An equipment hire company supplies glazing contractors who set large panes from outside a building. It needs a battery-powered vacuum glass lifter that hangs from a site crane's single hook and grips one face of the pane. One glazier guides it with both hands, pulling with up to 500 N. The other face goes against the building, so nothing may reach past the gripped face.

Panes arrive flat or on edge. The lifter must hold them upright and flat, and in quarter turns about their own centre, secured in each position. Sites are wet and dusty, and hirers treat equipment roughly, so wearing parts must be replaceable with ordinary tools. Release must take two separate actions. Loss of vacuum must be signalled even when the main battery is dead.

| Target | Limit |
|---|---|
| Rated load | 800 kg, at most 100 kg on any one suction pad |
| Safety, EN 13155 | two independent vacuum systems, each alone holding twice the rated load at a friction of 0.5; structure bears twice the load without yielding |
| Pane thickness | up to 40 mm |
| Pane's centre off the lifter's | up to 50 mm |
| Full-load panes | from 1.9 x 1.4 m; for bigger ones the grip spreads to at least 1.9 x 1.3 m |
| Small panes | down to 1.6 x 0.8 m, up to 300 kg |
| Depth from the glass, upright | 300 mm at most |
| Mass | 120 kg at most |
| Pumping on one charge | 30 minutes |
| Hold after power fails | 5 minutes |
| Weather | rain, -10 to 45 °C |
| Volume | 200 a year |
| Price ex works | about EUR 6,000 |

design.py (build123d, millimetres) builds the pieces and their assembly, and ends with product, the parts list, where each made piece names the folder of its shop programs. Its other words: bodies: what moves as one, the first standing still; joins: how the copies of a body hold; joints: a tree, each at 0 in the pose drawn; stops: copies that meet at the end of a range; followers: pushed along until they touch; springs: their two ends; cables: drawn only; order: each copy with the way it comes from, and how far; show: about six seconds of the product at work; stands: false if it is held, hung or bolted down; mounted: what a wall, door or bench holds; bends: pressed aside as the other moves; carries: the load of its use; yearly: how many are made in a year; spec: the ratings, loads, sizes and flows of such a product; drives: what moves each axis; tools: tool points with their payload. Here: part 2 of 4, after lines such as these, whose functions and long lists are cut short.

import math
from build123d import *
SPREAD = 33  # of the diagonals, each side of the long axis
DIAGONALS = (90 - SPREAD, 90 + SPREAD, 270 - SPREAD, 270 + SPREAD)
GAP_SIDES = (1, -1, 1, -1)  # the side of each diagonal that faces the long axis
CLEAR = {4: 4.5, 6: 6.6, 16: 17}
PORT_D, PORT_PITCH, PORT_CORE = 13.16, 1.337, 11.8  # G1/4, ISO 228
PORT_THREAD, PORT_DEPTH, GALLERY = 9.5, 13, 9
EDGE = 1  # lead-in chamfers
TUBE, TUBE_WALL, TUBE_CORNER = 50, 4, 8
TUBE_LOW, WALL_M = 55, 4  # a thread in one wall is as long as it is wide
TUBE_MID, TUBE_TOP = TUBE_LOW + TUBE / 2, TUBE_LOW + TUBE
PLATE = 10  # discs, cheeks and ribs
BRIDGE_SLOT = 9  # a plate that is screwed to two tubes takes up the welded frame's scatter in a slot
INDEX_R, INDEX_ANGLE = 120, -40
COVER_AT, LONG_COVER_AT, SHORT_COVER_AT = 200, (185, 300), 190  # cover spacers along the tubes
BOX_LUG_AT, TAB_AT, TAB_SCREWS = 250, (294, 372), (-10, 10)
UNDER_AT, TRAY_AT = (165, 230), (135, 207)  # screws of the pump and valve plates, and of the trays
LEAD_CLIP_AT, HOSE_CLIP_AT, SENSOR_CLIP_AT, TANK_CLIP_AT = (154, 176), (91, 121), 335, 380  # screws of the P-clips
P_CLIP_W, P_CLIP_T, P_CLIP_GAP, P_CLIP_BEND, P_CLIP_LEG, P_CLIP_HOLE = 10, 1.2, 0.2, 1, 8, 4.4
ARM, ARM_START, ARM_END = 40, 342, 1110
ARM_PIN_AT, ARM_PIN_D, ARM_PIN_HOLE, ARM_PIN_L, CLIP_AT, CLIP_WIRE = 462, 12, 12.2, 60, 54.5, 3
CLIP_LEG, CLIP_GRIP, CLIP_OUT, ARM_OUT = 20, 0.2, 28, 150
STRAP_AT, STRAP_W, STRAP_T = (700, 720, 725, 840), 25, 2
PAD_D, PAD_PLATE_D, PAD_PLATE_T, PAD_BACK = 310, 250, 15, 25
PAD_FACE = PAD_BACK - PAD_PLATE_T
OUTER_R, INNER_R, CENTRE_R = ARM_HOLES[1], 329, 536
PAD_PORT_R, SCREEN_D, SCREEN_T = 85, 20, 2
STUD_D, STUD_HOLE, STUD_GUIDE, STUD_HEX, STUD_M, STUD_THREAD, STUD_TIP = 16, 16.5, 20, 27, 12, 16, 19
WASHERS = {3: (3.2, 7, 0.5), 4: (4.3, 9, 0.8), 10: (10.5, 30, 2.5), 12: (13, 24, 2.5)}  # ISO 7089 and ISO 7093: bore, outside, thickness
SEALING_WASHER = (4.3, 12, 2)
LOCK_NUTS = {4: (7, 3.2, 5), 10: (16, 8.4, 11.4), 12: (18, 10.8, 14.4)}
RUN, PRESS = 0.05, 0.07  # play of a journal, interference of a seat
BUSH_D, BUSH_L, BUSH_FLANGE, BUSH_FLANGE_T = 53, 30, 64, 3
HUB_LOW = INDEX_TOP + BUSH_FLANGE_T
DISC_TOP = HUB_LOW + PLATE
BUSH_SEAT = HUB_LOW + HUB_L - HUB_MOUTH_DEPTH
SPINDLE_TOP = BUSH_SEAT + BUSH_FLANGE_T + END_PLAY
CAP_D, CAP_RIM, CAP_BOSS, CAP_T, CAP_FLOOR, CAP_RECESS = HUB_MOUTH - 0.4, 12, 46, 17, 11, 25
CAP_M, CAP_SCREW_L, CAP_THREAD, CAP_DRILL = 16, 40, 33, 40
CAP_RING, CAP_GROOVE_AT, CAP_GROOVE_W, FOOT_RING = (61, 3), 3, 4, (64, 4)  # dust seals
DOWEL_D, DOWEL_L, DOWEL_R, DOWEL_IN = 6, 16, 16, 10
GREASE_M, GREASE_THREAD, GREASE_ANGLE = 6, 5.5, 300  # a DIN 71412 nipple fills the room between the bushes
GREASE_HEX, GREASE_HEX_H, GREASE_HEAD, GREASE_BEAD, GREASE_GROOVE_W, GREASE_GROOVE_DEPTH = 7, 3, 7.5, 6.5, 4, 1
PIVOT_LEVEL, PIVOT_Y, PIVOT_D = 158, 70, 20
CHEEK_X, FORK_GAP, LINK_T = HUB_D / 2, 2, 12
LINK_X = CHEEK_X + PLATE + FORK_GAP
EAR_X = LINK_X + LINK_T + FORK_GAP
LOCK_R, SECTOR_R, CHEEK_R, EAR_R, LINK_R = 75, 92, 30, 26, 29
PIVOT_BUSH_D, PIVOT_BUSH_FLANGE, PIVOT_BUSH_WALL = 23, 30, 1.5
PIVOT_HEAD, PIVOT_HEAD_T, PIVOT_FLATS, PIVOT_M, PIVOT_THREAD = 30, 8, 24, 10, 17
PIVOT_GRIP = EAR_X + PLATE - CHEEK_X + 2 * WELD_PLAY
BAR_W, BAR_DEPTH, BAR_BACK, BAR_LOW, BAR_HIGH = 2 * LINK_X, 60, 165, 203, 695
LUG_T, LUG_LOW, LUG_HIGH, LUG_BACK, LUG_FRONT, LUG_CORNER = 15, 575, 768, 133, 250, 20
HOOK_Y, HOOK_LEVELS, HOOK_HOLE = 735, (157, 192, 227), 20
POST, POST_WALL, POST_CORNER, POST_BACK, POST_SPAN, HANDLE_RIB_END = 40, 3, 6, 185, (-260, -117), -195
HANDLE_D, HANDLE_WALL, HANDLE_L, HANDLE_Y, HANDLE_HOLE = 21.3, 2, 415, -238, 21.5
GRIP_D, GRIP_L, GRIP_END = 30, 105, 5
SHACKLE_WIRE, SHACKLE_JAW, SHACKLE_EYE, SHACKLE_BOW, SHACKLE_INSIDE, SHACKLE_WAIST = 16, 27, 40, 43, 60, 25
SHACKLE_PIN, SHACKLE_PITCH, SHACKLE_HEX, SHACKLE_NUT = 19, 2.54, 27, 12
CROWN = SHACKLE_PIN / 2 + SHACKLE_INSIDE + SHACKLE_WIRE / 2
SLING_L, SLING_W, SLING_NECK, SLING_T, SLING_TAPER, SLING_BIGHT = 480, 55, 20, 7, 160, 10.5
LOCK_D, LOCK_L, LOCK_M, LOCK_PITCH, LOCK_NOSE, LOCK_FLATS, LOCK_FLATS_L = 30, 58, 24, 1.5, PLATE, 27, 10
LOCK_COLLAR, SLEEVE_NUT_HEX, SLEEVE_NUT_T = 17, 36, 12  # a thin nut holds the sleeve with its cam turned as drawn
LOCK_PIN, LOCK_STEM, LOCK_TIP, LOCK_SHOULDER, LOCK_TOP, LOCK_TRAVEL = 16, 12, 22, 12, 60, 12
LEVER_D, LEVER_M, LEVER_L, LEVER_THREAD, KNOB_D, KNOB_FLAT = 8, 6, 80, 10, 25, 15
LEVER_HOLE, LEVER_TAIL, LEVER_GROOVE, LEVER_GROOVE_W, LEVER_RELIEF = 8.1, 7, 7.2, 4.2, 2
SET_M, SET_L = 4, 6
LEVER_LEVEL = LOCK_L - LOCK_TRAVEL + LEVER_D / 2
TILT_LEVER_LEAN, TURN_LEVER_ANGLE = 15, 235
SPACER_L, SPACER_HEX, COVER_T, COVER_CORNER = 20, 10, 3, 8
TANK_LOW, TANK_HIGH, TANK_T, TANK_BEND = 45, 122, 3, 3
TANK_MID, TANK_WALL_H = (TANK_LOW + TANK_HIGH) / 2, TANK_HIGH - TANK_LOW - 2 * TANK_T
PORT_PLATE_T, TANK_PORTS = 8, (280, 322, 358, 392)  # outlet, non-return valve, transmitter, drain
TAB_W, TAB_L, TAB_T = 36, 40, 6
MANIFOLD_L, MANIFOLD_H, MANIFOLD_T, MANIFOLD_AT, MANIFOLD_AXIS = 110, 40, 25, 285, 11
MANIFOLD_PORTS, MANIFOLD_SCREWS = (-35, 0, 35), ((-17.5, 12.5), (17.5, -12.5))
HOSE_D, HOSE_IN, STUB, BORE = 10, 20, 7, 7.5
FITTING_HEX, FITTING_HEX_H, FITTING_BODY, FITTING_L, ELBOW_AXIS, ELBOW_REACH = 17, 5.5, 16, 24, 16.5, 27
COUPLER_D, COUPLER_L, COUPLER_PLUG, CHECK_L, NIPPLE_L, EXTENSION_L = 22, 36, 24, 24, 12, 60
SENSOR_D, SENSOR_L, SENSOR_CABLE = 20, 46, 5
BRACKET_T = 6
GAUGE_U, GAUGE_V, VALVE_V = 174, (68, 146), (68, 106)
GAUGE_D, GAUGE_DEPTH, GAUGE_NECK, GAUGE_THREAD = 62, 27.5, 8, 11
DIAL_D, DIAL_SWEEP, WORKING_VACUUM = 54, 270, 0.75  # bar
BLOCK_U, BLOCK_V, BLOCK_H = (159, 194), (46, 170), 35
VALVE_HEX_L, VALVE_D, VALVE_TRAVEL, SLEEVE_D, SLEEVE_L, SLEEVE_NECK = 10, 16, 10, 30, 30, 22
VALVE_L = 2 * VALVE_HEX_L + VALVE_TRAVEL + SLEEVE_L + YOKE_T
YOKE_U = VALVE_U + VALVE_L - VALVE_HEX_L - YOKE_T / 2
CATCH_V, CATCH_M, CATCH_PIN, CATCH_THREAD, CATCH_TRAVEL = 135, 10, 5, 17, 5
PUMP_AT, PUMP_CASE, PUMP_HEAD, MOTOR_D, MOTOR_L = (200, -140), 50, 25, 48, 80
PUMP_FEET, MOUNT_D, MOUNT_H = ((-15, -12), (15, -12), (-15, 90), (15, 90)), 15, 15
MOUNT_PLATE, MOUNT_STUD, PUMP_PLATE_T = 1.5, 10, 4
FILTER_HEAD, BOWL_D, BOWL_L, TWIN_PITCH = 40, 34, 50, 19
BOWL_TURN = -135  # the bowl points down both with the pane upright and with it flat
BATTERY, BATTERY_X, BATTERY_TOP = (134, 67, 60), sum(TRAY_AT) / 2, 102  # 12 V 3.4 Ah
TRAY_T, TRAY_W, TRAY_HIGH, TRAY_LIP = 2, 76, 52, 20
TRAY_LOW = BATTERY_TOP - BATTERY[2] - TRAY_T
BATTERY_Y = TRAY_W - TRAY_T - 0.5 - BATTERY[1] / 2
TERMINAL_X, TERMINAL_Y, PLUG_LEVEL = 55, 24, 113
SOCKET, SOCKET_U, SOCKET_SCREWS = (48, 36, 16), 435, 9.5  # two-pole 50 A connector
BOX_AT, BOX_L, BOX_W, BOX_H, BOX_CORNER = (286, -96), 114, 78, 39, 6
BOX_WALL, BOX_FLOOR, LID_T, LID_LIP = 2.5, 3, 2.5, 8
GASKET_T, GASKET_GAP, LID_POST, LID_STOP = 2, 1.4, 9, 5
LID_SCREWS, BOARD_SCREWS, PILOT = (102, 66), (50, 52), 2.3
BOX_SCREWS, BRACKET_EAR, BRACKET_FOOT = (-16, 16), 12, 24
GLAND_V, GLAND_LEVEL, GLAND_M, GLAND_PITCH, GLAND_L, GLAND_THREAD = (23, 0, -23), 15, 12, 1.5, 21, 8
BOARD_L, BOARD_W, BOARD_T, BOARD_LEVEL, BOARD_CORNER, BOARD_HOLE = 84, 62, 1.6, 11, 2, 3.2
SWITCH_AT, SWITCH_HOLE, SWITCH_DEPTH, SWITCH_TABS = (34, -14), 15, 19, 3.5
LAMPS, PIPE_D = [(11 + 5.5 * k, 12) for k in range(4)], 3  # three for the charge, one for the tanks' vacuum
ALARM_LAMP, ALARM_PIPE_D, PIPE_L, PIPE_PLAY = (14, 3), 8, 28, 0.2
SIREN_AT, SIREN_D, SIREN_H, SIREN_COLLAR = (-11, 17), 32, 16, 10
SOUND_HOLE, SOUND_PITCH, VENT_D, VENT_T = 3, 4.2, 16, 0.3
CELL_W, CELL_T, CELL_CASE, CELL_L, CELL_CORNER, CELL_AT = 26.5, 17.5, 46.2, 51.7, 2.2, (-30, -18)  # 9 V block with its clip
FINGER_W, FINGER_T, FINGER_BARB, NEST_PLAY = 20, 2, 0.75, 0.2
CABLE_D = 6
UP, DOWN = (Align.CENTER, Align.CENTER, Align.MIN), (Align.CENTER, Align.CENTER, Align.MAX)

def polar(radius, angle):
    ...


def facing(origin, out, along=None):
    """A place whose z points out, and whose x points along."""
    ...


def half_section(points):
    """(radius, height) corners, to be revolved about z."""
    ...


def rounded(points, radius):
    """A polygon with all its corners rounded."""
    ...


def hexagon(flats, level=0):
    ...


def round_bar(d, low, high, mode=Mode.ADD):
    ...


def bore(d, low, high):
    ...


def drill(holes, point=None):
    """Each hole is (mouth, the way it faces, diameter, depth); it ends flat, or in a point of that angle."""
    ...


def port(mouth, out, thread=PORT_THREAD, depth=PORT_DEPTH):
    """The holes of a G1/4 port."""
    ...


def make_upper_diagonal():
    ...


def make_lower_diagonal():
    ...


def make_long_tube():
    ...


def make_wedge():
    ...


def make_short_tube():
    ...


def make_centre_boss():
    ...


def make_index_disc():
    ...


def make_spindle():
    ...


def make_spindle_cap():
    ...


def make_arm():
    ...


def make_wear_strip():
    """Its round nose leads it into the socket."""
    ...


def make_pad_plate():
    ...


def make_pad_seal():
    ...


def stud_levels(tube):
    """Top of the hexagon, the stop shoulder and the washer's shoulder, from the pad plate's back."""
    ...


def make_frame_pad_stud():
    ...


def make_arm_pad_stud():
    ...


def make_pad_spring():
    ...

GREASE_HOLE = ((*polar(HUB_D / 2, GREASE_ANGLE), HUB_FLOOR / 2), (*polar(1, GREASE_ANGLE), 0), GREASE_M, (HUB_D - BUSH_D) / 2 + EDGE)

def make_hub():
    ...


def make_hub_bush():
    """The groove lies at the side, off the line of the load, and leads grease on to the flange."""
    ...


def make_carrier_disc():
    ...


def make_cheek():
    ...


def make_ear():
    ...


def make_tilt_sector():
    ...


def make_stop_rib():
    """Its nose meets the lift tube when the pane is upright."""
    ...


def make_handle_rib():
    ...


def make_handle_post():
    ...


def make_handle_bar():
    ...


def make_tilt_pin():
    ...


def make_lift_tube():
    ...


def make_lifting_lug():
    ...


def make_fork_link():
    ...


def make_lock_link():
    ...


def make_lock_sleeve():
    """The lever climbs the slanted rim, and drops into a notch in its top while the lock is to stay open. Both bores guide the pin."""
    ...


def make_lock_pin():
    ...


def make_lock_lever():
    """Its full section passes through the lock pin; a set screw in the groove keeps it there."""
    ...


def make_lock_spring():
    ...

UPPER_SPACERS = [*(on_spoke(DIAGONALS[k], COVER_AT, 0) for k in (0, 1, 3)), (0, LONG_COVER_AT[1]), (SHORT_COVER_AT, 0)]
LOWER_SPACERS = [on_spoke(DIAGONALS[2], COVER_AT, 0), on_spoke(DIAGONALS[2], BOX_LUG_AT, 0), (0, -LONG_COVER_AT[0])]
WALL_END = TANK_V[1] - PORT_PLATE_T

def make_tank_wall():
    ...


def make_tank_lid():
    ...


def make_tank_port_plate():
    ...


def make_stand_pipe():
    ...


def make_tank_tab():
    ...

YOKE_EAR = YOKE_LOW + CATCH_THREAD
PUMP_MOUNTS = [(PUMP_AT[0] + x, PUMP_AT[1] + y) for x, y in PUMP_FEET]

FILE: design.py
# Control box
BRACKET_SCREWS = [(BOX_LUG_AT, 0), polar(LONG_COVER_AT[1], -SPREAD)]
GLAND_SEATS = [((end * BOX_L / 2, v, GLAND_LEVEL), (end, 0, 0)) for end in (-1, 1) for v in GLAND_V]


def make_box_bracket():
    """Bridges the gap from the lower right diagonal to the long tube."""
    (u, v), ear, foot, low = BOX_AT, BRACKET_EAR, BRACKET_FOOT, BRACKET_SCREWS[1][1]
    near, far, tip = BOX_LUG_AT - ear, BOX_LUG_AT + ear + 2, u + BOX_SCREWS[1] + foot
    with BuildPart() as bracket:
        with BuildSketch():
            add(rounded([(near, ear), (near, low - ear), (far, low - ear), (far, v - foot), (tip, v - foot), (tip, v + foot), (far, v + foot), (far, ear)], COVER_CORNER))
            with Locations(BRACKET_SCREWS[0]):
                Circle(CLEAR[WALL_M] / 2, mode=Mode.SUBTRACT)
            with Locations(BRACKET_SCREWS[1]):
                SlotOverall(BRIDGE_SLOT, CLEAR[WALL_M], rotation=90, mode=Mode.SUBTRACT)
            with Locations(*[(u + x, v) for x in BOX_SCREWS]):
                Circle(4 / 2, mode=Mode.SUBTRACT)
        extrude(amount=BRACKET_T)
    return bracket.part


def make_control_box():
    with BuildPart() as box:
        with BuildSketch():
            RectangleRounded(BOX_L, BOX_W, BOX_CORNER)
        extrude(amount=BOX_H)
        with BuildSketch(Plane.XY.offset(BOX_FLOOR)):
            RectangleRounded(BOX_L - 2 * BOX_WALL, BOX_W - 2 * BOX_WALL, BOX_CORNER - BOX_WALL)
        extrude(amount=BOX_H, mode=Mode.SUBTRACT)
        with GridLocations(*LID_SCREWS, 2, 2):
            round_bar(LID_POST, GLAND_LEVEL + 12, BOX_H)
            bore(PILOT, BOX_H - 10, BOX_H)
        with GridLocations(*BOARD_SCREWS, 2, 2):
            round_bar(7, BOX_FLOOR, BOARD_LEVEL)
            bore(PILOT, BOARD_LEVEL - 8.6, BOARD_LEVEL)
        drill([(mouth, out, GLAND_M + 0.4, BOX_WALL) for mouth, out in GLAND_SEATS] + [((x, 0, 0), (0, 0, -1), CLEAR[4], BOX_FLOOR) for x in BOX_SCREWS])
    return box.part


def cell_finger(side):
    """Its barb bears on the 9 V block's round edge."""
    face, tip = (CELL_W + NEST_PLAY) / 2, CELL_W / 2 - FINGER_BARB
    catch, end = CELL_T - CELL_CORNER + math.sqrt(CELL_CORNER ** 2 - (CELL_CORNER - FINGER_BARB) ** 2) + 0.05, CELL_T + 2
    corners = [(face, 0), (face + FINGER_T, 0), (face + FINGER_T, -end), (face + EDGE / 2, -end), (tip, -catch - 0.3), (tip, -catch), (face, face - tip - catch)]
    with BuildSketch(Plane.YZ.offset(CELL_AT[0] + CELL_CASE / 2)) as finger:
        Polygon(*[(CELL_AT[1] + side * y, z) for y, z in corners][::-side], align=None)
    return finger.sketch


def make_control_lid():
    with BuildPart() as lid:
        with BuildSketch():
            RectangleRounded(BOX_L, BOX_W, BOX_CORNER)
        extrude(amount=LID_T)
        chamfer(lid.faces().sort_by(Axis.Z)[-1].edges(), EDGE)
        with BuildSketch():  # the lip locates the lid, and keeps it from bowing over the gasket
            for inset, mode in ((0.4, Mode.ADD), (2, Mode.SUBTRACT)):
                RectangleRounded(LID_SCREWS[0] - 12 - 2 * inset, BOX_W - 2 * BOX_WALL - 2 * inset, 2, mode=mode)
        extrude(amount=-LID_LIP)
        with Locations(SIREN_AT):
            round_bar(SIREN_D + 2 * FINGER_T, -SIREN_COLLAR, 0)
            bore(SIREN_D + NEST_PLAY, -SIREN_COLLAR, 0)
        for side in (1, -1):
            extrude(cell_finger(side), amount=FINGER_W / 2, both=True)
            with Locations((CELL_AT[0] + CELL_L / 2 + side * (CELL_L / 2 + NEST_PLAY + FINGER_T / 2), CELL_AT[1])):
                Box(FINGER_T, FINGER_W, LID_LIP, align=DOWN)
        with GridLocations(*LID_SCREWS, 2, 2):  # these stops set the gasket's squeeze
            round_bar(LID_STOP, -GASKET_GAP, 0)
            bore(BOARD_HOLE, -GASKET_GAP, LID_T)
        with BuildSketch():
            with Locations(SWITCH_AT):
                Circle(SWITCH_HOLE / 2)
            with Locations(*LAMPS):
                Circle((PIPE_D + PIPE_PLAY) / 2)
            with Locations(ALARM_LAMP):
                Circle((ALARM_PIPE_D + PIPE_PLAY) / 2)
            with Locations(SIREN_AT), Locations((0, 0), *PolarLocations(SOUND_PITCH, 6)):
                Circle(SOUND_HOLE / 2)
        extrude(amount=LID_T, mode=Mode.SUBTRACT)
    return lid.part


def make_lid_gasket():
    with BuildPart() as gasket:
        with BuildSketch():
            RectangleRounded(BOX_L, BOX_W, BOX_CORNER)
            RectangleRounded(BOX_L - 2 * BOX_WALL, BOX_W - 2 * BOX_WALL - 2 * LID_POST, 2, mode=Mode.SUBTRACT)
            RectangleRounded(BOX_L - 2 * BOX_WALL - 2 * LID_POST, BOX_W - 2 * BOX_WALL, 2, mode=Mode.SUBTRACT)
            with GridLocations(*LID_SCREWS, 2, 2):
                Circle(LID_STOP / 2, mode=Mode.SUBTRACT)
        extrude(amount=GASKET_T)
    return gasket.part


def make_control_board():
    with BuildPart() as board:
        with BuildSketch():
            RectangleRounded(BOARD_L, BOARD_W, BOARD_CORNER)
            with GridLocations(*BOARD_SCREWS, 2, 2):
                Circle(BOARD_HOLE / 2, mode=Mode.SUBTRACT)
        extrude(amount=BOARD_T)
    return board.part


# Bought: fasteners
def cap_screw(m, length, head, key):
    with BuildPart() as screw:
        round_bar(head, 0, m)
        chamfer(screw.edges().sort_by(Axis.Z)[-1], m / 12)
        round_bar(m, -length, 0)
        extrude(hexagon(key, m), amount=-0.55 * m, mode=Mode.SUBTRACT)
    return screw.part


def button_screw(m, length, head, height, key):
    with BuildPart() as screw:
        revolve(half_section([(0, 0), (head / 2, 0), (head / 2, 0.15 * height), (0.42 * head, 0.55 * height), (0.27 * head, height), (0, height)]), Axis.Z)
        round_bar(m, -length, 0)
        extrude(hexagon(key, height), amount=-0.6 * height, mode=Mode.SUBTRACT)
    return screw.part


def make_spindle_screw():
    return cap_screw(CAP_M, CAP_SCREW_L, 24, 14)


def make_manifold_screw():
    return cap_screw(WALL_M, 30, 7, 3)


def make_socket_screw():
    return cap_screw(3, 20, 5.5, 2.5)


def make_cover_screw():
    return button_screw(6, 12, 10.5, 3.3, 4)


def make_tray_screw():
    return button_screw(WALL_M, 6, 7.6, 2.2, 2.5)


def make_short_screw():
    return button_screw(WALL_M, 8, 7.6, 2.2, 2.5)


def make_long_screw():
    return button_screw(WALL_M, 10, 7.6, 2.2, 2.5)


def make_block_screw():
    return button_screw(6, 16, 10.5, 3.3, 4)


def tapping_screw(length):
    with BuildPart() as screw:
        revolve(half_section([(0, -length), (0.3, -length), (1.45, 2.3 - length), (1.45, 0), (2.75, 0), (2.75, 1.4), (1.8, 2.4), (0, 2.4)]), Axis.Z)
        with Locations((0, 0, 2.4)):
            for angle in (0, 90):
                Box(3, 0.7, 1.2, rotation=(0, 0, angle), align=DOWN, mode=Mode.SUBTRACT)
    return screw.part


def make_lid_screw():
    return tapping_screw(13)


def make_board_screw():
    return tapping_screw(9.5)


def make_set_screw():
    with BuildPart() as screw:
        round_bar(SET_M, -SET_L, 0)
        extrude(hexagon(2), amount=-2, mode=Mode.SUBTRACT)
    return screw.part


def washer(inside, outside, thick):
    with BuildPart() as ring:
        round_bar(outside, 0, thick)
        bore(inside, 0, thick)
    return ring.part


def make_pin_washer():
    return washer(*WASHERS[ARM_PIN_D])


def make_box_washer():
    return washer(*SEALING_WASHER)


def make_small_washer():
    return washer(*WASHERS[WALL_M])


def make_socket_washer():
    return washer(*WASHERS[3])


def make_tilt_washer():
    return washer(*WASHERS[PIVOT_M])


def lock_nut(m):
    flats, thread, height = LOCK_NUTS[m]
    with BuildPart() as nut:
        round_bar(0.94 * flats, 0, height)
        chamfer(nut.edges().sort_by(Axis.Z)[-1], m / 10)
        extrude(hexagon(flats), amount=thread)
        bore(m, 0, height)
    return nut.part


def make_tilt_nut():
    return lock_nut(PIVOT_M)


def make_stud_nut():
    return lock_nut(STUD_M)


def make_mount_nut():
    return lock_nut(4)


def make_sleeve_nut():
    corner, flat = SLEEVE_NUT_HEX / math.sqrt(3), SLEEVE_NUT_HEX / 2
    crown = (corner + EDGE - flat) * math.tan(math.radians(30))
    with BuildPart() as nut:
        extrude(hexagon(SLEEVE_NUT_HEX), amount=SLEEVE_NUT_T)
        revolve(half_section([(LOCK_M / 2, 0), (flat, 0), (corner + EDGE, crown), (corner + EDGE, SLEEVE_NUT_T - crown), (flat, SLEEVE_NUT_T), (LOCK_M / 2, SLEEVE_NUT_T)]),
                Axis.Z, mode=Mode.INTERSECT)
    return nut.part


def make_grease_nipple():
    bead = GREASE_BEAD / 2
    with BuildPart() as nipple:
        round_bar(GREASE_M, -GREASE_THREAD, 0)
        chamfer(nipple.edges().group_by(Axis.Z)[0], 0.6)
        with BuildSketch():
            RegularPolygon(GREASE_HEX / 2, 6, major_radius=False, rotation=30)
        extrude(amount=GREASE_HEX_H)
        head = [(0, 0), (3, 0), (2.45, 1.4), (2.45, 2.8), (bead, 3.8), (bead, 4.9), (1.6, GREASE_HEAD), (0, GREASE_HEAD)]
        revolve(half_section([(r, GREASE_HEX_H + z) for r, z in head]), Axis.Z)
        with Locations((0, 0, GREASE_HEX_H + GREASE_HEAD)):
            Cylinder(1, 1, mode=Mode.SUBTRACT)
            with Locations((0, 0, -0.9)):
                Sphere(0.9)  # the ball that closes it
        bore(2.5, -GREASE_THREAD, GREASE_HEX_H)
    return nipple.part


def make_dowel():
    with BuildPart() as dowel:
        round_bar(DOWEL_D, 0, DOWEL_L)
        chamfer(dowel.edges().filter_by(GeomType.CIRCLE), 0.6)
    return dowel.part


def make_cover_spacer():
    with BuildPart() as spacer:
        extrude(hexagon(SPACER_HEX), amount=SPACER_L)
        bore(6, 0, SPACER_L)
    return spacer.part


def make_arm_pin():
    with BuildPart() as pin:
        revolve(half_section([(0, -ARM_PIN_L), (4.5, -ARM_PIN_L), (ARM_PIN_D / 2, 3 - ARM_PIN_L), (ARM_PIN_D / 2, 0), (10, 0), (10, 2.4), (8.4, 4), (0, 4)]), Axis.Z)
        drill([((ARM_PIN_D / 2, 0, -CLIP_AT), (1, 0, 0), CLIP_WIRE + 0.2, ARM_PIN_D)])
    return pin.part


def make_arm_clip():
    """An R-clip: the straight leg lies in the pin's cross hole, the other springs round the pin."""
    grip, loop, bend, y = (ARM_PIN_D + CLIP_WIRE) / 2 - CLIP_GRIP, 2.4 * CLIP_WIRE, 2 * CLIP_WIRE, 3.2 * CLIP_WIRE
    x = math.sqrt((grip + bend) ** 2 - y ** 2)
    back = -x - math.sqrt((bend + loop) ** 2 - (y - loop) ** 2)
    f, g = loop / (loop + bend), grip / (grip + bend)
    with BuildPart() as clip:
        with BuildLine():
            Line((CLIP_LEG, 0), (back, 0))
            a = TangentArc((back, 0), (back + f * (-x - back), loop + f * (y - loop)), tangent=(-1, 0))
            b = TangentArc(a @ 1, (-g * x, g * y), tangent=a % 1)
            c = TangentArc(b @ 1, (g * x, g * y), tangent=b % 1)
            TangentArc(c @ 1, (x + 0.77 * bend, y - 0.64 * bend), tangent=c % 1)
        with BuildSketch(Plane.YZ.offset(CLIP_LEG)):
            Circle(CLIP_WIRE / 2)
        sweep()
    return clip.part


def p_clip(d):
    """The cable runs along y; the screw goes through both legs."""
    loop, bend, end = (d + P_CLIP_T) / 2, P_CLIP_BEND + P_CLIP_T / 2, d / 2 + P_CLIP_LEG + P_CLIP_W / 2
    axis, upper = loop + P_CLIP_T / 2, 1.5 * P_CLIP_T + P_CLIP_GAP
    fall = math.degrees(math.asin((axis - upper - bend) / (loop + bend)))
    knee = polar(loop + bend, fall)[0]
    with BuildPart() as clip:
        with BuildLine(Plane.XZ) as band:
            Line((end, P_CLIP_T / 2), (0, P_CLIP_T / 2))
            CenterArc((0, axis), loop, -90, -270 - fall)
            CenterArc((knee, upper + bend), bend, 180 - fall, 90 + fall)
            Line((knee, upper), (end, upper))
        with BuildSketch(Plane((end, 0, P_CLIP_T / 2), x_dir=(0, 1, 0), z_dir=(-1, 0, 0))):
            Rectangle(P_CLIP_W, P_CLIP_T)
        sweep(path=band.line)
        with Locations((d / 2 + P_CLIP_LEG, 0)):
            bore(P_CLIP_HOLE, 0, axis)
        fillet(clip.edges().filter_by(Axis.Z).group_by(Axis.X)[-1], 0.4 * P_CLIP_W)
    return clip.part


def make_hose_clip():
    return p_clip(HOSE_D)


def make_lead_clip():
    return p_clip(CABLE_D)


def make_sensor_clip():
    return p_clip(SENSOR_CABLE)


def o_ring(inside, cord):
    with BuildPart() as ring:
        Torus((inside + cord) / 2, cord / 2)
    return ring.part


def make_cap_seal():
    return o_ring(*CAP_RING)


def make_foot_seal():
    return o_ring(*FOOT_RING)


def make_tilt_bush():
    with BuildPart() as bush:
        round_bar(PIVOT_BUSH_D, -PLATE, 0)
        round_bar(PIVOT_BUSH_FLANGE, 0, PIVOT_BUSH_WALL)
        bore(PIVOT_D, -PLATE, PIVOT_BUSH_WALL)
    return bush.part


# Bought: rigging and handles
def make_shackle_bow():
    leg, radius = (SHACKLE_JAW + SHACKLE_WIRE) / 2, (SHACKLE_BOW + SHACKLE_WIRE) / 2
    centre, swell = CROWN - radius, math.degrees(math.acos((leg + SHACKLE_WAIST) / (radius + SHACKLE_WAIST)))
    x, drop = polar(radius, swell)
    waist = centre - polar(radius + SHACKLE_WAIST, swell)[1]
    with BuildPart() as bow:
        with BuildLine():
            Line((leg, SHACKLE_PIN / 2 + 2), (leg, waist))
            TangentArc((leg, waist), (x, centre - drop), tangent=(0, 1))
            ThreePointArc((x, centre - drop), (0, CROWN), (-x, centre - drop))
            TangentArc((-leg, waist), (-x, centre - drop), tangent=(0, 1))
            Line((-leg, waist), (-leg, SHACKLE_PIN / 2 + 2))
        with BuildSketch(Plane((leg, SHACKLE_PIN / 2 + 2, 0), z_dir=(0, 1, 0))):
            Circle(SHACKLE_WIRE / 2 - 0.1)
        sweep()
        with Locations(facing((leg, 0, 0), (1, 0, 0)), facing((-leg, 0, 0), (1, 0, 0))):
            Cylinder(SHACKLE_EYE / 2, SHACKLE_WIRE)
            Cylinder(SHACKLE_PIN / 2 + 0.1, SHACKLE_WIRE, mode=Mode.SUBTRACT)
    return bow.part


SHACKLE_W = SHACKLE_JAW + 2 * SHACKLE_WIRE
SHACKLE_BOLT_L = SHACKLE_W + SHACKLE_NUT + 5


def make_shackle_bolt():
    with BuildPart() as bolt:
        extrude(hexagon(SHACKLE_HEX), amount=SHACKLE_NUT - 2)
        round_bar(SHACKLE_PIN, -SHACKLE_BOLT_L, 0)
    return bolt.part


def make_shackle_nut():
    with BuildPart() as nut:
        extrude(hexagon(SHACKLE_HEX), amount=SHACKLE_NUT)
        bore(SHACKLE_PIN, 0, SHACKLE_NUT)
    return nut.part


def make_sling():
    """An endless webbing sling, gathered where it passes through the shackle."""
    reach = SLING_BIGHT + SLING_T
    with BuildPart() as sling:
        with BuildSketch(Plane.YZ):
            with Locations((SLING_L / 2, 0)):
                SlotCenterToCenter(SLING_L, 2 * reach)
                SlotCenterToCenter(SLING_L, 2 * SLING_BIGHT, mode=Mode.SUBTRACT)
        extrude(amount=SLING_W / 2, both=True)
        side = [(SLING_NECK / 2, -reach), (SLING_NECK / 2, reach), (SLING_W / 2, SLING_TAPER), (SLING_W / 2, SLING_L + reach)]
        with BuildSketch():
            Polygon(*side, *[(-x, y) for x, y in side[::-1]], align=None)
        extrude(amount=2 * reach, both=True, mode=Mode.INTERSECT)
    return sling.part


def make_handle_grip():
    with BuildPart() as grip:
        round_bar(GRIP_D, GRIP_END - GRIP_L, GRIP_END)
        fillet(grip.edges().filter_by(GeomType.CIRCLE), 3)
        bore(HANDLE_D - 0.6, GRIP_END - GRIP_L, 0)
    return grip.part


def make_lever_knob():
    with BuildPart() as knob:
        with Locations((0, 0, math.sqrt(KNOB_D ** 2 - KNOB_FLAT ** 2) / 2)):
            Sphere(KNOB_D / 2)
        split(bisect_by=Plane.XY)
        bore(LEVER_M, 0, LEVER_THREAD + 1)
    return knob.part


def make_hose_strap():
    hose = ARM / 2 + HOSE_D / 2 + 0.5
    with BuildPart() as strap:
        with BuildSketch(Plane.YZ):
            for grow, mode in ((STRAP_T, Mode.ADD), (0, Mode.SUBTRACT)):
                half, crest = ARM / 2 + grow, hose + HOSE_D / 2 + 4 + 1.3 * grow
                add(rounded([(-half, -half), (half - 2, -half), (crest, 0), (half - 2, half), (-half, half)], TUBE_CORNER + grow), mode=mode)
        extrude(amount=STRAP_W / 2, both=True)
    return strap.part


# Bought: vacuum parts. Each stands on z = 0, with its G1/4 stub below.
def fitting_base(height=FITTING_HEX_H):
    extrude(hexagon(FITTING_HEX), amount=height)
    round_bar(PORT_D, -STUB, 0)


def tube_socket(length):
    """A push-in socket that ends at z = 0."""
    round_bar(FITTING_BODY, -length, -3)
    round_bar(FITTING_BODY - 2, -3, 0)


def make_straight_fitting():
    with BuildPart() as fitting:
        fitting_base()
        with Locations((0, 0, FITTING_L)):
            tube_socket(FITTING_L)
            bore(HOSE_D + 0.2, -HOSE_IN, 0)
        bore(BORE, -STUB, FITTING_L)
    return fitting.part


def elbow(levels):
    mouths = [facing((ELBOW_REACH, 0, level), (1, 0, 0)) for level in levels]
    with BuildPart() as fitting:
        fitting_base()
        round_bar(FITTING_BODY + 2, FITTING_HEX_H, levels[-1] + FITTING_BODY / 2 + 1)
        fillet(fitting.edges().sort_by(Axis.Z)[-1], 0.8)
        with Locations(*mouths):
            tube_socket(ELBOW_REACH)
            bore(HOSE_D + 0.2, -HOSE_IN, 0)
            bore(BORE - 0.5, -ELBOW_REACH, 0)
        bore(BORE, -STUB, levels[-1] + BORE / 2 + 0.5)
    return fitting.part


def make_elbow():
    return elbow([ELBOW_AXIS])


def make_twin_elbow():
    return elbow([ELBOW_AXIS, ELBOW_AXIS + TWIN_PITCH])


def make_port_plug():
    with BuildPart() as plug:
        round_bar(18, 0, 3)
        round_bar(PORT_D, -STUB, 0)
        extrude(hexagon(6, 3), amount=-6, mode=Mode.SUBTRACT)
    return plug.part


def adapter(length):
    with BuildPart() as body:
        fitting_base(length)
        bore(PORT_D, length - PORT_THREAD, length)
        bore(BORE, -STUB, length)
    return body.part


def make_non_return_valve():
    return adapter(CHECK_L)


def make_valve_extension():
    return adapter(EXTENSION_L)


def make_filter_nipple():
    with BuildPart() as nipple:
        fitting_base()
        round_bar(PORT_D, 0, NIPPLE_L + STUB)
        extrude(hexagon(FITTING_HEX, NIPPLE_L), amount=-FITTING_HEX_H)  # the lock nut holds the filter as it is turned
        bore(BORE, -STUB, NIPPLE_L + STUB)
    return nipple.part


def make_coupling_socket():
    with BuildPart() as socket:
        fitting_base(12)
        round_bar(COUPLER_D, 12, COUPLER_L)
        chamfer(socket.edges().sort_by(Axis.Z)[-1], EDGE)
        bore(12, COUPLER_L - 16, COUPLER_L)
        bore(BORE, -STUB, COUPLER_L)
    return socket.part


def make_coupling_plug():
    with BuildPart() as plug:
        round_bar(11.95, -16, 0)
        with Locations((0, 0, COUPLER_PLUG)):
            tube_socket(COUPLER_PLUG)
            bore(HOSE_D + 0.2, -HOSE_IN, 0)
        bore(BORE, -16, COUPLER_PLUG)
    return plug.part


def make_pad_screen():
    with BuildPart() as screen:
        with BuildSketch():
            Circle(SCREEN_D / 2 + 0.2)
            with PolarLocations(4, 6):
                Circle(1.5, mode=Mode.SUBTRACT)  # mesh
        extrude(amount=SCREEN_T)
    return screen.part


def make_vacuum_sensor():
    with BuildPart() as sensor:
        fitting_base(8)
        round_bar(SENSOR_D, 8, SENSOR_L - 8)
        round_bar(9, 8, SENSOR_L)
        bore(3, -STUB, 4)
    return sensor.part


GAUGE_TOP = GAUGE_NECK + GAUGE_DEPTH
DIAL_LEVEL = GAUGE_TOP - 5


def make_gauge_case():
    with BuildPart() as case:
        round_bar(GAUGE_D, GAUGE_NECK, GAUGE_TOP)
        chamfer(case.edges().filter_by(GeomType.CIRCLE), 1.5)
        bore(DIAL_D, DIAL_LEVEL, GAUGE_TOP)
        Box(14, 14, GAUGE_NECK, align=UP)
        round_bar(PORT_D, -GAUGE_THREAD, 0)
        bore(3, -GAUGE_THREAD, 0)
    return case.part


def make_gauge_dial():
    with BuildPart() as dial:
        round_bar(DIAL_D, DIAL_LEVEL, DIAL_LEVEL + 1)
        round_bar(2, DIAL_LEVEL, DIAL_LEVEL + 3)
        with BuildSketch(Plane.XY.offset(DIAL_LEVEL + 1)):
            with PolarLocations(DIAL_D / 2 - 5, 11, 90 - DIAL_SWEEP / 2, DIAL_SWEEP, endpoint=True):
                Rectangle(6, 1)
        extrude(amount=-0.3, mode=Mode.SUBTRACT)
    return dial.part


def make_gauge_pointer():
    with BuildPart() as pointer:
        with BuildSketch(Plane.XY.offset(DIAL_LEVEL + 1.5)):
            Circle(4.5)
            Polygon((-9, -1.5), (22, -0.4), (22, 0.4), (-9, 1.5), align=None)
            Circle(1.02, mode=Mode.SUBTRACT)
        extrude(amount=1)
    return pointer.part


SLEEVE_AT = VALVE_HEX_L + VALVE_TRAVEL
VALVE_HOLES = (SLEEVE_AT + 12, SLEEVE_AT + 12 + VALVE_TRAVEL)  # pad side, tank side


def make_slide_valve_body():
    with BuildPart() as body:
        fitting_base(VALVE_HEX_L)
        round_bar(VALVE_D, 0, VALVE_L)
        extrude(hexagon(FITTING_HEX, VALVE_L), amount=-VALVE_HEX_L)
        bore(BORE, -STUB, VALVE_HOLES[0] + 3)
        bore(BORE, VALVE_HOLES[1] - 3, VALVE_L)
        bore(PORT_D, VALVE_L - PORT_THREAD, VALVE_L)
        drill([((VALVE_D / 2, 0, z), (1, 0, 0), 5, VALVE_D) for z in VALVE_HOLES])
        with Locations((0, VALVE_D / 2, 3)):  # the pads breathe in through this slot on release
            Box(5, 4, VALVE_HOLES[0] - 11, align=UP, mode=Mode.SUBTRACT)
    return body.part


def make_slide_valve_sleeve():
    with BuildPart() as sleeve:
        round_bar(SLEEVE_D, SLEEVE_AT, SLEEVE_AT + SLEEVE_L)
        chamfer(sleeve.edges().filter_by(GeomType.CIRCLE), 1.5)
        round_bar(SLEEVE_NECK - RUN, SLEEVE_AT, VALVE_L - VALVE_HEX_L)
        bore(VALVE_D + RUN, 0, VALVE_L)
        bore(VALVE_D + 6, VALVE_HOLES[0] - 2.5, VALVE_HOLES[1] + 2.5)
    return sleeve.part


def make_catch_body():
    with BuildPart() as body:
        extrude(hexagon(13), amount=6)
        round_bar(CATCH_M, -CATCH_THREAD, 0)
        bore(CATCH_PIN + 0.05, -CATCH_THREAD, 6)
    return body.part


def make_catch_plunger():
    with BuildPart() as plunger:
        revolve(half_section([(0, -CATCH_THREAD - CATCH_TRAVEL), (CATCH_PIN / 2, -CATCH_THREAD - CATCH_TRAVEL), (CATCH_PIN / 2, 6),
                              (6, 6), (6, 16), (10.5, 20), (10.5, 24), (8, 26), (0, 26)]), Axis.Z)
    return plunger.part


PUMP_INLET = (PUMP_CASE / 2 + PUMP_HEAD, 0, PUMP_CASE / 2)
PUMP_LEAD = (-PUMP_CASE / 2, 0, PUMP_CASE - 9)


def make_vacuum_pump():
    half = PUMP_CASE / 2
    with BuildPart() as pump:
        with Locations((PUMP_HEAD / 2, 0)):
            Box(PUMP_CASE + PUMP_HEAD, PUMP_CASE, PUMP_CASE, align=UP)
        fillet(pump.edges().filter_by(Axis.X), 3)
        with Locations(facing((0, half, half), (0, 1, 0))):
            Cylinder(MOTOR_D / 2, MOTOR_L, align=UP)
        with Locations((0, PUMP_FEET[-1][1])):
            Box(44, 18, 14, align=UP)
        with Locations(facing(PUMP_INLET, (1, 0, 0), (0, 1, 0))), GridLocations(36, 36, 2, 2):  # head screws
            Cylinder(3.5, 3, align=UP)
        with Locations(facing((half + PUMP_HEAD / 2, half, half), (0, 1, 0))):  # silencer on the exhaust
            Cylinder(7, 16, align=UP)
        drill(port(PUMP_INLET, (1, 0, 0)) + [((x, y, 0), (0, 0, -1), 4, 11) for x, y in PUMP_FEET])
    return pump.part


def make_mount_stud():
    with BuildPart() as plate:
        round_bar(MOUNT_D - 0.6, MOUNT_H - MOUNT_PLATE, MOUNT_H)
        round_bar(4, MOUNT_H, MOUNT_H + MOUNT_STUD)
    return plate.part


def make_mount_rubber():
    with BuildPart() as rubber:
        round_bar(MOUNT_D, MOUNT_PLATE, MOUNT_H - MOUNT_PLATE)
    return rubber.part


def make_filter_head():
    with BuildPart() as head:
        Box(FILTER_HEAD, FILTER_HEAD - 6, FILTER_HEAD, align=UP)
        fillet(head.edges().filter_by(Axis.Y), 6)
        drill(port((0, 0, 0), (0, 0, -1)) + port((0, 0, FILTER_HEAD), (0, 0, 1), depth=FILTER_HEAD))
    return head.part


def make_filter_bowl():
    with BuildPart() as bowl:
        round_bar(BOWL_D, 0, BOWL_L)
        fillet(bowl.edges().sort_by(Axis.Z)[-1], 10)
        offset(amount=-2.5, openings=bowl.faces().sort_by(Axis.Z)[0])
    return bowl.part


def make_filter_element():
    with BuildPart() as element:
        round_bar(18, 0, BOWL_L / 2)
        bore(12, 0, BOWL_L / 2 - 3)
    return element.part


# Bought: electrics
def make_battery():
    with BuildPart() as battery:
        Box(*BATTERY, align=UP)
        fillet(battery.edges().filter_by(Axis.Z), 3)
        with Locations(*[(TERMINAL_X, s * TERMINAL_Y, BATTERY[2]) for s in (1, -1)]):
            Box(4.8, 0.8, 7, align=UP)
    return battery.part


def make_battery_plug():
    with BuildPart() as plug:
        with Locations((TERMINAL_X, 0, BATTERY[2] + STRAP_T + 0.5)):
            Box(16, 2 * TERMINAL_Y + 12, 14, align=UP)
        fillet(plug.edges().filter_by(Axis.Z), 3)
        with Locations(*[(TERMINAL_X, s * TERMINAL_Y, BATTERY[2]) for s in (1, -1)]):
            Box(4.8, 0.76, 7, align=UP, mode=Mode.SUBTRACT)
    return plug.part


def make_battery_strap():
    with BuildPart() as strap:
        with BuildSketch(Plane.XZ):
            with Locations((0, (BATTERY[2] - TRAY_T) / 2)):
                RectangleRounded(BATTERY[0] + 2 * STRAP_T, BATTERY[2] + TRAY_T + 2 * STRAP_T, STRAP_T)
                Rectangle(BATTERY[0], BATTERY[2] + TRAY_T, mode=Mode.SUBTRACT)
        extrude(amount=STRAP_W / 2, both=True)
    return strap.part


def make_charging_socket():
    with BuildPart() as socket:
        Box(*SOCKET, align=UP)
        fillet(socket.edges().filter_by(Axis.X), 2)
        with Locations(*[(SOCKET[0] / 2, s * 8, SOCKET[2] / 2) for s in (1, -1)]):
            Box(30, 12, 10, mode=Mode.SUBTRACT)
        drill([((0, s * SOCKET_SCREWS, SOCKET[2]), (0, 0, 1), 3.7, SOCKET[2]) for s in (1, -1)])
    return socket.part


def make_cable_gland():
    with BuildPart() as gland:
        revolve(half_section([(0, -GLAND_THREAD), (GLAND_M / 2, -GLAND_THREAD), (GLAND_M / 2, 0), (7, 0), (7, GLAND_L - 3), (5, GLAND_L), (0, GLAND_L)]), Axis.Z)
        extrude(hexagon(15), amount=5)
        extrude(hexagon(15, 9), amount=7)
        bore(CABLE_D + 0.2, -GLAND_THREAD, GLAND_L)
    return gland.part


def make_gland_nut():
    with BuildPart() as nut:
        extrude(hexagon(17), amount=-5)
        bore(GLAND_M, -5, 0)
    return nut.part


def make_main_switch():
    with BuildPart() as switch:
        revolve(half_section([(0, -12), (7.4, -12), (7.4, -5), (SWITCH_HOLE / 2 + 0.4, -LID_T), (7.4, -LID_T), (7.4, 0), (9, 0), (9, 1.8), (6.1, 1.8), (5.5, 3.5), (0, 3.5)]), Axis.Z)
        with Locations((0, SWITCH_TABS, 0), (0, -SWITCH_TABS, 0)):
            Box(4.8, 0.8, SWITCH_DEPTH, align=DOWN)
    return switch.part


def make_switch_boot():
    with BuildPart() as boot:
        round_bar(20, 0, 5)
        fillet(boot.edges().sort_by(Axis.Z)[-1], 1.5)
        bore(17.6, 0, 4.2)
    return boot.part


def make_sound_vent():
    with BuildPart() as vent:
        round_bar(VENT_D, -VENT_T, 0)
    return vent.part


def make_siren():
    with BuildPart() as siren:
        round_bar(SIREN_D, -SIREN_H, 0)
        chamfer(siren.edges().sort_by(Axis.Z)[0], EDGE)
        bore(VENT_D + 1, -EDGE, 0)
        bore(SIREN_D / 4, -SIREN_H / 4, 0)
    return siren.part

def make_back_up_battery():
    with BuildPart() as battery:
        with BuildSketch():
            RectangleRounded(CELL_W, CELL_T, CELL_CORNER)
        extrude(amount=CELL_CASE)
        with BuildSketch():
            RectangleRounded(26, 13, 4)
        extrude(amount=CELL_L)
    return battery.part


def make_light_pipe():
    with BuildPart() as pipe:
        round_bar(PIPE_D, -PIPE_L, 0)
        round_bar(PIPE_D + 1, 0, 0.8)
    return pipe.part


def make_alarm_lens():
    with BuildPart() as lens:
        round_bar(ALARM_PIPE_D + 2, 0, 4.5)
        fillet(lens.edges().sort_by(Axis.Z)[-1], 4)
        round_bar(ALARM_PIPE_D, -PIPE_L, 0)
    return lens.part


# Places
HUB_HEIGHT = polar(OUTER_R, SPREAD)[0] + PAD_D / 2
HUB = facing((0, 0, HUB_HEIGHT), (0, -1, 0), (1, 0, 0))
FLIP = Rot(180, 0, 0)


def at(x, y, level):
    return HUB * Pos(x, y, level)


def spoke(angle, u=0, v=0, level=0):
    return HUB * Rot(0, 0, angle) * Pos(u, v, level)


def upright(x, y=0, level=0):
    """A plate square to the glass, drawn in (level, y), whose right face lies at x."""
    return HUB * facing((x, y, level), (-1, 0, 0), (0, 0, 1))


def along_pivot(x, out):
    return HUB * facing((x, PIVOT_Y, PIVOT_LEVEL), (out, 0, 0), (0, 0, 1))


def aimed(place, way):
    """The place, turned about its z until its x points as nearly as it can along (x, y, level)."""
    local = Vector(direction(place.inverse() * HUB, way))
    return place * Rot(0, 0, math.degrees(math.atan2(local.Y, local.X)))


def point(place, x=0, y=0, z=0):
    return [round(c, 3) for c in (place * Pos(x, y, z)).position]


def direction(place, way=(0, 0, 1)):
    return [round(c, 6) for c in ((place * Pos(*way)).position - place.position).normalized()]


UR, UL, LL, LR = DIAGONALS
SIDES = (1, -1)

# Pads 1 to 4 hang on the arms, 5 to 8 on the diagonals, 9 and 10 on the long tubes: spoke, radius, and the ways of port and elbow from it
PAD_LAYOUT = [(UR, OUTER_R, -22, 180), (UL, OUTER_R, -35, 180), (LL, OUTER_R, 140, 190), (LR, OUTER_R, 115, 205),
              *((angle, INNER_R, 45 * side, 65 * side) for angle, side in zip(DIAGONALS, GAP_SIDES)),
              (90, CENTRE_R, -90, 175), (270, CENTRE_R, 90, 185)]
PAD_TUBES = [ARM] * 4 + [TUBE] * 6
PAD_AXES = [spoke(angle, radius) for angle, radius, _, _ in PAD_LAYOUT]
PADS = [axis * Rot(0, 0, row[2]) for axis, row in zip(PAD_AXES, PAD_LAYOUT)]
PAD_ELBOWS = [pad * Pos(PAD_PORT_R, 0, PAD_BACK) * Rot(0, 0, row[3] - row[2]) for pad, row in zip(PADS, PAD_LAYOUT)]
STUDS = [axis * Pos(0, 0, PAD_BACK) for axis in PAD_AXES]
PAD_SPRINGS = [stud * Pos(0, 0, stud_levels(tube)[0]) for stud, tube in zip(STUDS, PAD_TUBES)]
STUD_WASHERS = [axis * Pos(0, 0, TUBE_MID + tube / 2) for axis, tube in zip(PAD_AXES, PAD_TUBES)]
ARMS = [spoke(angle, level=TUBE_MID) for angle in DIAGONALS]
WEAR_STRIPS = [arm * Rot(turn, 0, 0) * Pos(0, 0, ARM / 2) for arm in ARMS for turn in (0, 90, 180, 270)]
ARM_PINS = [spoke(angle, ARM_PIN_AT, 0, TUBE_TOP + WASHERS[ARM_PIN_D][2]) for angle in DIAGONALS]
ARM_CLIPS = [pin * Pos(0, 0, -CLIP_AT) for pin in ARM_PINS]
HOSE_STRAPS = [arm * Pos(u, 0, 0) * Rot(turn, 0, 0) for arm, u, turn in zip(ARMS, STRAP_AT, (-90, 180, 0, -90))]

# Each sleeve is screwed in flush with the back of its plate, turned by half a turn at most until its cam faces as drawn, and held by its nut
LOCKS = [HUB * facing((-LINK_X - LOCK_NOSE, PIVOT_Y + LOCK_R, PIVOT_LEVEL), (-1, 0, 0), (0, *polar(1, TILT_LEVER_LEAN))),
         at(*polar(INDEX_R, INDEX_ANGLE), DISC_TOP) * Rot(0, 0, TURN_LEVER_ANGLE)]
SLEEVE_NUTS = [lock * Pos(0, 0, plate - LOCK_NOSE) for lock, plate in zip(LOCKS, (LINK_T, PLATE))]
LEVERS = [lock * facing((0, 0, LEVER_LEVEL), (1, 0, 0)) for lock in LOCKS]
LEVER_SCREWS = [lock * Pos(0, 0, LEVER_LEVEL + LEVER_GROOVE / 2 + SET_L) for lock in LOCKS]
GREASE_NIPPLE = at(0, 0, HUB_LOW) * facing(*GREASE_HOLE[:2])
HANDLE = HUB * facing((0, HANDLE_Y, POST_BACK + POST / 2), (1, 0, 0))
SHACKLE = at(0, HOOK_Y, HOOK_LEVELS[1])

# Right tank, then left
TANKS = [spoke(LR, level=TANK_MID), spoke(LL, level=TANK_MID) * FLIP]
TANK_FACES = [tank * facing((0, WALL_END, 0), (0, 1, 0), (1, 0, 0)) for tank in TANKS]
TANK_OUTLETS, CHECK_VALVES, SENSORS, DRAINS = ([face * Pos(u, 0, PORT_PLATE_T) * Rot(0, 0, 180) for face in TANK_FACES] for u in TANK_PORTS)
STAND_PIPES = [valve * Pos(0, 0, -PORT_PLATE_T) for valve in CHECK_VALVES]
TANK_INLETS = [valve * Pos(0, 0, CHECK_L) for valve in CHECK_VALVES]
TANK_TABS = [spoke(angle, u, 0, TUBE_TOP) * Rot(0, 0, turn) for angle, turn in ((LR, 0), (LL, 180)) for u in TAB_AT]
TANK_WASHERS = [tab * Pos(a, 0, TAB_T) for tab in TANK_TABS for a in TAB_SCREWS]  # they keep the screws' tips out of the arms' sockets

# One manifold lies by each diagonal, on the long tubes
MANIFOLDS = [HUB * facing((sx * TUBE / 2, sy * MANIFOLD_AT, TUBE_MID), (sx, 0, 0), (0, sy, 0)) for sx, sy in ((1, 1), (-1, 1), (-1, -1), (1, -1))]
INNER_PORTS, MIDDLE_PORTS, OUTER_PORTS = ([m * Pos(x, 0, MANIFOLD_T) for m in MANIFOLDS] for x in MANIFOLD_PORTS)
LINK_PORTS, PAD_PORTS = ([m * facing((end * MANIFOLD_L / 2, 0, MANIFOLD_AXIS), (end, 0, 0), (0, 1, 0)) for m in MANIFOLDS] for end in (-1, 1))
CENTRE_ELBOWS = [aimed(MIDDLE_PORTS[0], (0, 1, -0.9)), aimed(MIDDLE_PORTS[3], (0, -1, -0.9))]
FEED_PORTS = INNER_PORTS[1:3]
COUPLING_PLUGS = [place * Pos(0, 0, COUPLER_L) for place in OUTER_PORTS]

BLOCK = spoke(UL, level=TUBE_LOW)
GAUGES = [BLOCK * Pos(GAUGE_U, v, BLOCK_H) * Rot(0, 0, -UL) for v in GAUGE_V]
BLOCK_OUTLETS = [aimed(BLOCK * Pos(GAUGE_U, v, 0) * FLIP, way) for v, way in zip(GAUGE_V, ((*polar(1, UL - 10), 0), (0.2, -1, 0)))]
EXTENSIONS = [BLOCK * facing((BLOCK_U[1], v, BLOCK_H / 2), (1, 0, 0), (0, 1, 0)) for v in VALVE_V]
VALVES = [place * Pos(0, 0, EXTENSION_L) for place in EXTENSIONS]
VALVE_INLETS = [valve * Pos(0, 0, VALVE_L) * Rot(0, 0, turn) for valve, turn in zip(VALVES, (35, 0))]
YOKE = BLOCK * facing((YOKE_U, 0, BLOCK_H / 2), (1, 0, 0), (0, 1, 0))
SET_SCREWS = [YOKE * facing((v, (SLEEVE_NECK - RUN) / 2 + SET_L, 0), (0, 1, 0)) for v in VALVE_V]
CATCH = YOKE * facing((CATCH_V, YOKE_EAR, 0), (0, 1, 0))
PLUGGED = [INNER_PORTS[0], *MIDDLE_PORTS[1:3], INNER_PORTS[3], BLOCK * facing((GAUGE_U, BLOCK_V[1], BLOCK_H / 2), (0, 1, 0))]

PUMP = spoke(UR, *PUMP_AT, TUBE_LOW + MOUNT_H)
NIPPLE = PUMP * facing(PUMP_INLET, (1, 0, 0), (0, 0, -1))
FILTER = NIPPLE * Pos(0, 0, NIPPLE_L) * Rot(0, 0, BOWL_TURN)
BOWL = FILTER * facing((0, FILTER_HEAD / 2 - 3, FILTER_HEAD / 2), (0, 1, 0))
MOUNTS = [spoke(UR, u, v, TUBE_LOW) for u, v in PUMP_MOUNTS]
TWIN_ELBOW = NIPPLE * Pos(0, 0, NIPPLE_L + FILTER_HEAD)

TRAYS = [at(side * BATTERY_X, -TUBE / 2, TRAY_LOW) for side in SIDES]
BATTERIES = [tray * Pos(0, -BATTERY_Y, TRAY_T) * Rot(0, 0, turn) for tray, turn in zip(TRAYS, (0, 180))]
CHARGING = spoke(LR) * facing((SOCKET_U, -TUBE / 2, TUBE_MID), (0, -1, 0), (1, 0, 0))
SOCKET_WASHERS = [CHARGING * Pos(0, s * SOCKET_SCREWS, SOCKET[2]) for s in SIDES]
BOX = spoke(LR, *BOX_AT, TUBE_TOP + BRACKET_T)
BOARD, LID = BOX * Pos(0, 0, BOARD_LEVEL), BOX * Pos(0, 0, BOX_H + GASKET_GAP)
BOX_WASHERS = [BOX * Pos(x, 0, BOX_FLOOR) for x in BOX_SCREWS]
GLANDS = [BOX * facing(mouth, out, (0, 0, 1)) for mouth, out in GLAND_SEATS]
SWITCH = LID * Pos(*SWITCH_AT, LID_T)
SIREN, BACK_UP = LID * Pos(*SIREN_AT), LID * facing((*CELL_AT, -CELL_T / 2), (1, 0, 0), (0, 1, 0))
SPACERS = [at(x, y, TUBE_TOP) for x, y in UPPER_SPACERS + LOWER_SPACERS]

STRAIGHT_FITTINGS = LINK_PORTS + PAD_PORTS + FEED_PORTS
HOSE_ELBOWS = CENTRE_ELBOWS + BLOCK_OUTLETS + VALVE_INLETS + TANK_OUTLETS + TANK_INLETS
UNDER, PUMP_UNDER = TUBE_LOW - BRACKET_T, TUBE_LOW - PUMP_PLATE_T
HOSE_CLIPS = [spoke(angle, u - P_CLIP_LEG - HOSE_D / 2, 0, TUBE_LOW) * FLIP for u in HOSE_CLIP_AT for angle in (UR, UL)]
LEAD_CLIPS = [spoke(angle, LEAD_CLIP_AT[k] + P_CLIP_LEG + CABLE_D / 2, 0, TUBE_TOP) * Rot(0, 0, 180) for angle, k in ((0, 0), (LR, 0), (LR, 1), (LL, 1))]
SENSOR_CLIP = spoke(270, SENSOR_CLIP_AT + P_CLIP_LEG + SENSOR_CABLE / 2, 0, TUBE_TOP) * Rot(0, 0, 180)
TANK_CLIPS = [spoke(angle, TANK_CLIP_AT - P_CLIP_LEG - SENSOR_CABLE / 2, 0, TUBE_LOW) * FLIP for angle in (LR, LL)]
TANK_CLIP_SCREWS = [clip * Pos(SENSOR_CABLE / 2 + P_CLIP_LEG, 0, 2 * P_CLIP_T + P_CLIP_GAP) for clip in TANK_CLIPS]
CLIP_WASHERS = [clip * Pos(d / 2 + P_CLIP_LEG, 0, 2 * P_CLIP_T + P_CLIP_GAP)
                for d, clips in ((HOSE_D, HOSE_CLIPS), (CABLE_D, LEAD_CLIPS), (SENSOR_CABLE, [SENSOR_CLIP])) for clip in clips]
TRAY_SCREWS = [HUB * facing((side * u, -TUBE / 2 - TRAY_T, TUBE_MID), (0, -1, 0)) for side in SIDES for u in TRAY_AT]

if __name__ == "__main__":
    def placed(piece, places):
        return [place * piece for place in places]

    tray_screw, short_screw, long_screw, set_screw = make_tray_screw(), make_short_screw(), make_long_screw(), make_set_screw()
    hose_elbow, port_plug, pin_washer, small_washer = make_elbow(), make_port_plug(), make_pin_washer(), make_small_washer()
    assembly = Compound(children=[
        SHACKLE * Pos(0, CROWN) * make_sling(),  # Sling-1
        SHACKLE * make_shackle_bow(),  # Shackle bow-1
        SHACKLE * facing((-SHACKLE_W / 2, 0, 0), (-1, 0, 0)) * make_shackle_bolt(),  # Shackle bolt-1
        SHACKLE * facing((SHACKLE_W / 2, 0, 0), (1, 0, 0)) * make_shackle_nut(),  # Shackle nut-1
        spoke(90, level=BAR_BACK + BAR_DEPTH / 2) * make_lift_tube(),  # Lift tube-1
        upright(LUG_T / 2) * make_lifting_lug(),  # Lifting lug-1
        upright(LINK_X + LINK_T, PIVOT_Y, PIVOT_LEVEL) * make_fork_link(),  # Fork link-1
        upright(-LINK_X, PIVOT_Y, PIVOT_LEVEL) * make_lock_link(),  # Lock link-1
        *placed(make_tilt_bush(), [along_pivot(s * LINK_X, -s) for s in SIDES]),  # Tilt bush
        *placed(make_lock_sleeve(), LOCKS),  # Lock sleeve
        *placed(make_sleeve_nut(), SLEEVE_NUTS),  # Sleeve nut
        *placed(make_lock_pin(), LOCKS),  # Lock pin
        *placed(make_lock_spring(), [lock * Pos(0, 0, LOCK_SHOULDER) for lock in LOCKS]),  # Lock spring
        *placed(make_lock_lever(), LEVERS),  # Lock lever
        *placed(set_screw, LEVER_SCREWS),  # Lever screw, thread lock
        *placed(make_lever_knob(), [lever * Pos(0, 0, LEVER_L) for lever in LEVERS]),  # Lever knob
        at(0, 0, HUB_LOW) * make_carrier_disc(),  # Carrier disc-1
        at(0, 0, HUB_LOW) * make_hub(),  # Hub-1
        *placed(make_hub_bush(), [at(0, 0, HUB_LOW), at(0, 0, BUSH_SEAT) * FLIP]),  # Hub bush
        GREASE_NIPPLE * make_grease_nipple(),  # Grease nipple-1
        upright(CHEEK_X + PLATE, PIVOT_Y, PIVOT_LEVEL) * make_cheek(),  # Cheek-1
        upright(-CHEEK_X, PIVOT_Y, PIVOT_LEVEL) * make_tilt_sector(),  # Tilt sector-1
        *placed(make_ear(), [upright(x, PIVOT_Y, PIVOT_LEVEL) for x in (EAR_X + PLATE, -EAR_X)]),  # Ear
        upright(PLATE / 2) * make_stop_rib(),  # Stop rib-1
        upright(PLATE / 2) * make_handle_rib(),  # Handle rib-1
        spoke(90, level=POST_BACK + POST / 2) * make_handle_post(),  # Handle post-1
        HANDLE * make_handle_bar(),  # Handle bar-1
        *placed(make_handle_grip(), [HANDLE * turn * Pos(0, 0, HANDLE_L / 2) for turn in (Rot(0, 0, 0), FLIP)]),  # Handle grip
        *placed(make_tilt_pin(), [along_pivot(s * (EAR_X + PLATE), -s) for s in SIDES]),  # Tilt pin
        *placed(make_tilt_washer(), [along_pivot(s * (EAR_X + PLATE - PIVOT_GRIP), -s) for s in SIDES]),  # Tilt washer
        *placed(make_tilt_nut(), [along_pivot(s * (EAR_X + PLATE - PIVOT_GRIP - WASHERS[PIVOT_M][2]), -s) for s in SIDES]),  # Tilt nut
        at(0, 0, TUBE_LOW) * make_centre_boss(),  # Centre boss-1
        *placed(make_upper_diagonal(), ARMS[:2]),  # Upper diagonal
        *placed(make_lower_diagonal(), ARMS[2:]),  # Lower diagonal
        *placed(make_wedge(), [spoke(angle, level=TUBE_MID) for angle in (90, 270)]),  # Wedge
        *placed(make_long_tube(), [spoke(angle, level=TUBE_MID) for angle in (90, 270)]),  # Long tube
        *placed(make_short_tube(), [spoke(angle, level=TUBE_MID) for angle in (0, 180)]),  # Short tube
        at(0, 0, TUBE_TOP) * make_index_disc(),  # Index disc-1
        at(0, 0, TUBE_LOW) * make_spindle(),  # Spindle-1
        at(DOWEL_R, 0, SPINDLE_TOP - DOWEL_IN) * make_dowel(),  # Cap dowel-1
        at(0, 0, SPINDLE_TOP) * make_spindle_cap(),  # Spindle cap-1
        at(0, 0, SPINDLE_TOP + CAP_FLOOR) * make_spindle_screw(),  # Spindle screw, thread lock-1
        at(0, 0, SPINDLE_TOP + CAP_GROOVE_AT + CAP_GROOVE_W / 2) * make_cap_seal(),  # Cap seal-1
        at(0, 0, HUB_LOW - BUSH_FLANGE_T / 2) * make_foot_seal(),  # Foot seal-1
        *placed(make_arm(), ARMS),  # Arm
        *placed(make_wear_strip(), WEAR_STRIPS),  # Wear strip
        *placed(make_arm_pin(), ARM_PINS),  # Arm pin
        *placed(pin_washer, [spoke(angle, ARM_PIN_AT, 0, TUBE_TOP) for angle in DIAGONALS]),  # Arm pin washer
        *placed(make_arm_clip(), ARM_CLIPS),  # Arm clip
        *placed(make_hose_strap(), HOSE_STRAPS),  # Hose strap
        *placed(make_pad_plate(), PADS),  # Pad plate
        *placed(make_pad_seal(), PADS),  # Suction pad seal
        *placed(make_pad_screen(), [pad * Pos(PAD_PORT_R, 0, PAD_FACE - SCREEN_T) for pad in PADS]),  # Pad screen
        *placed(hose_elbow, PAD_ELBOWS),  # Pad elbow
        *placed(make_arm_pad_stud(), STUDS[:4]),  # Arm pad stud
        *placed(make_frame_pad_stud(), STUDS[4:]),  # Frame pad stud
        *placed(make_pad_spring(), PAD_SPRINGS),  # Pad spring
        *placed(pin_washer, STUD_WASHERS),  # Stud washer
        *placed(make_stud_nut(), [place * Pos(0, 0, WASHERS[STUD_M][2]) for place in STUD_WASHERS]),  # Stud nut
        *placed(make_tank_wall(), TANKS),  # Tank wall
        *placed(make_tank_lid(), [tank * Pos(0, 0, z) for tank in TANKS for z in (TANK_WALL_H / 2, -TANK_WALL_H / 2 - TANK_T)]),  # Tank lid
        *placed(make_tank_port_plate(), TANK_FACES),  # Tank port plate
        *placed(make_tank_tab(), TANK_TABS),  # Tank tab
        *placed(make_stand_pipe(), STAND_PIPES),  # Stand pipe
        *placed(small_washer, TANK_WASHERS),  # Tank washer
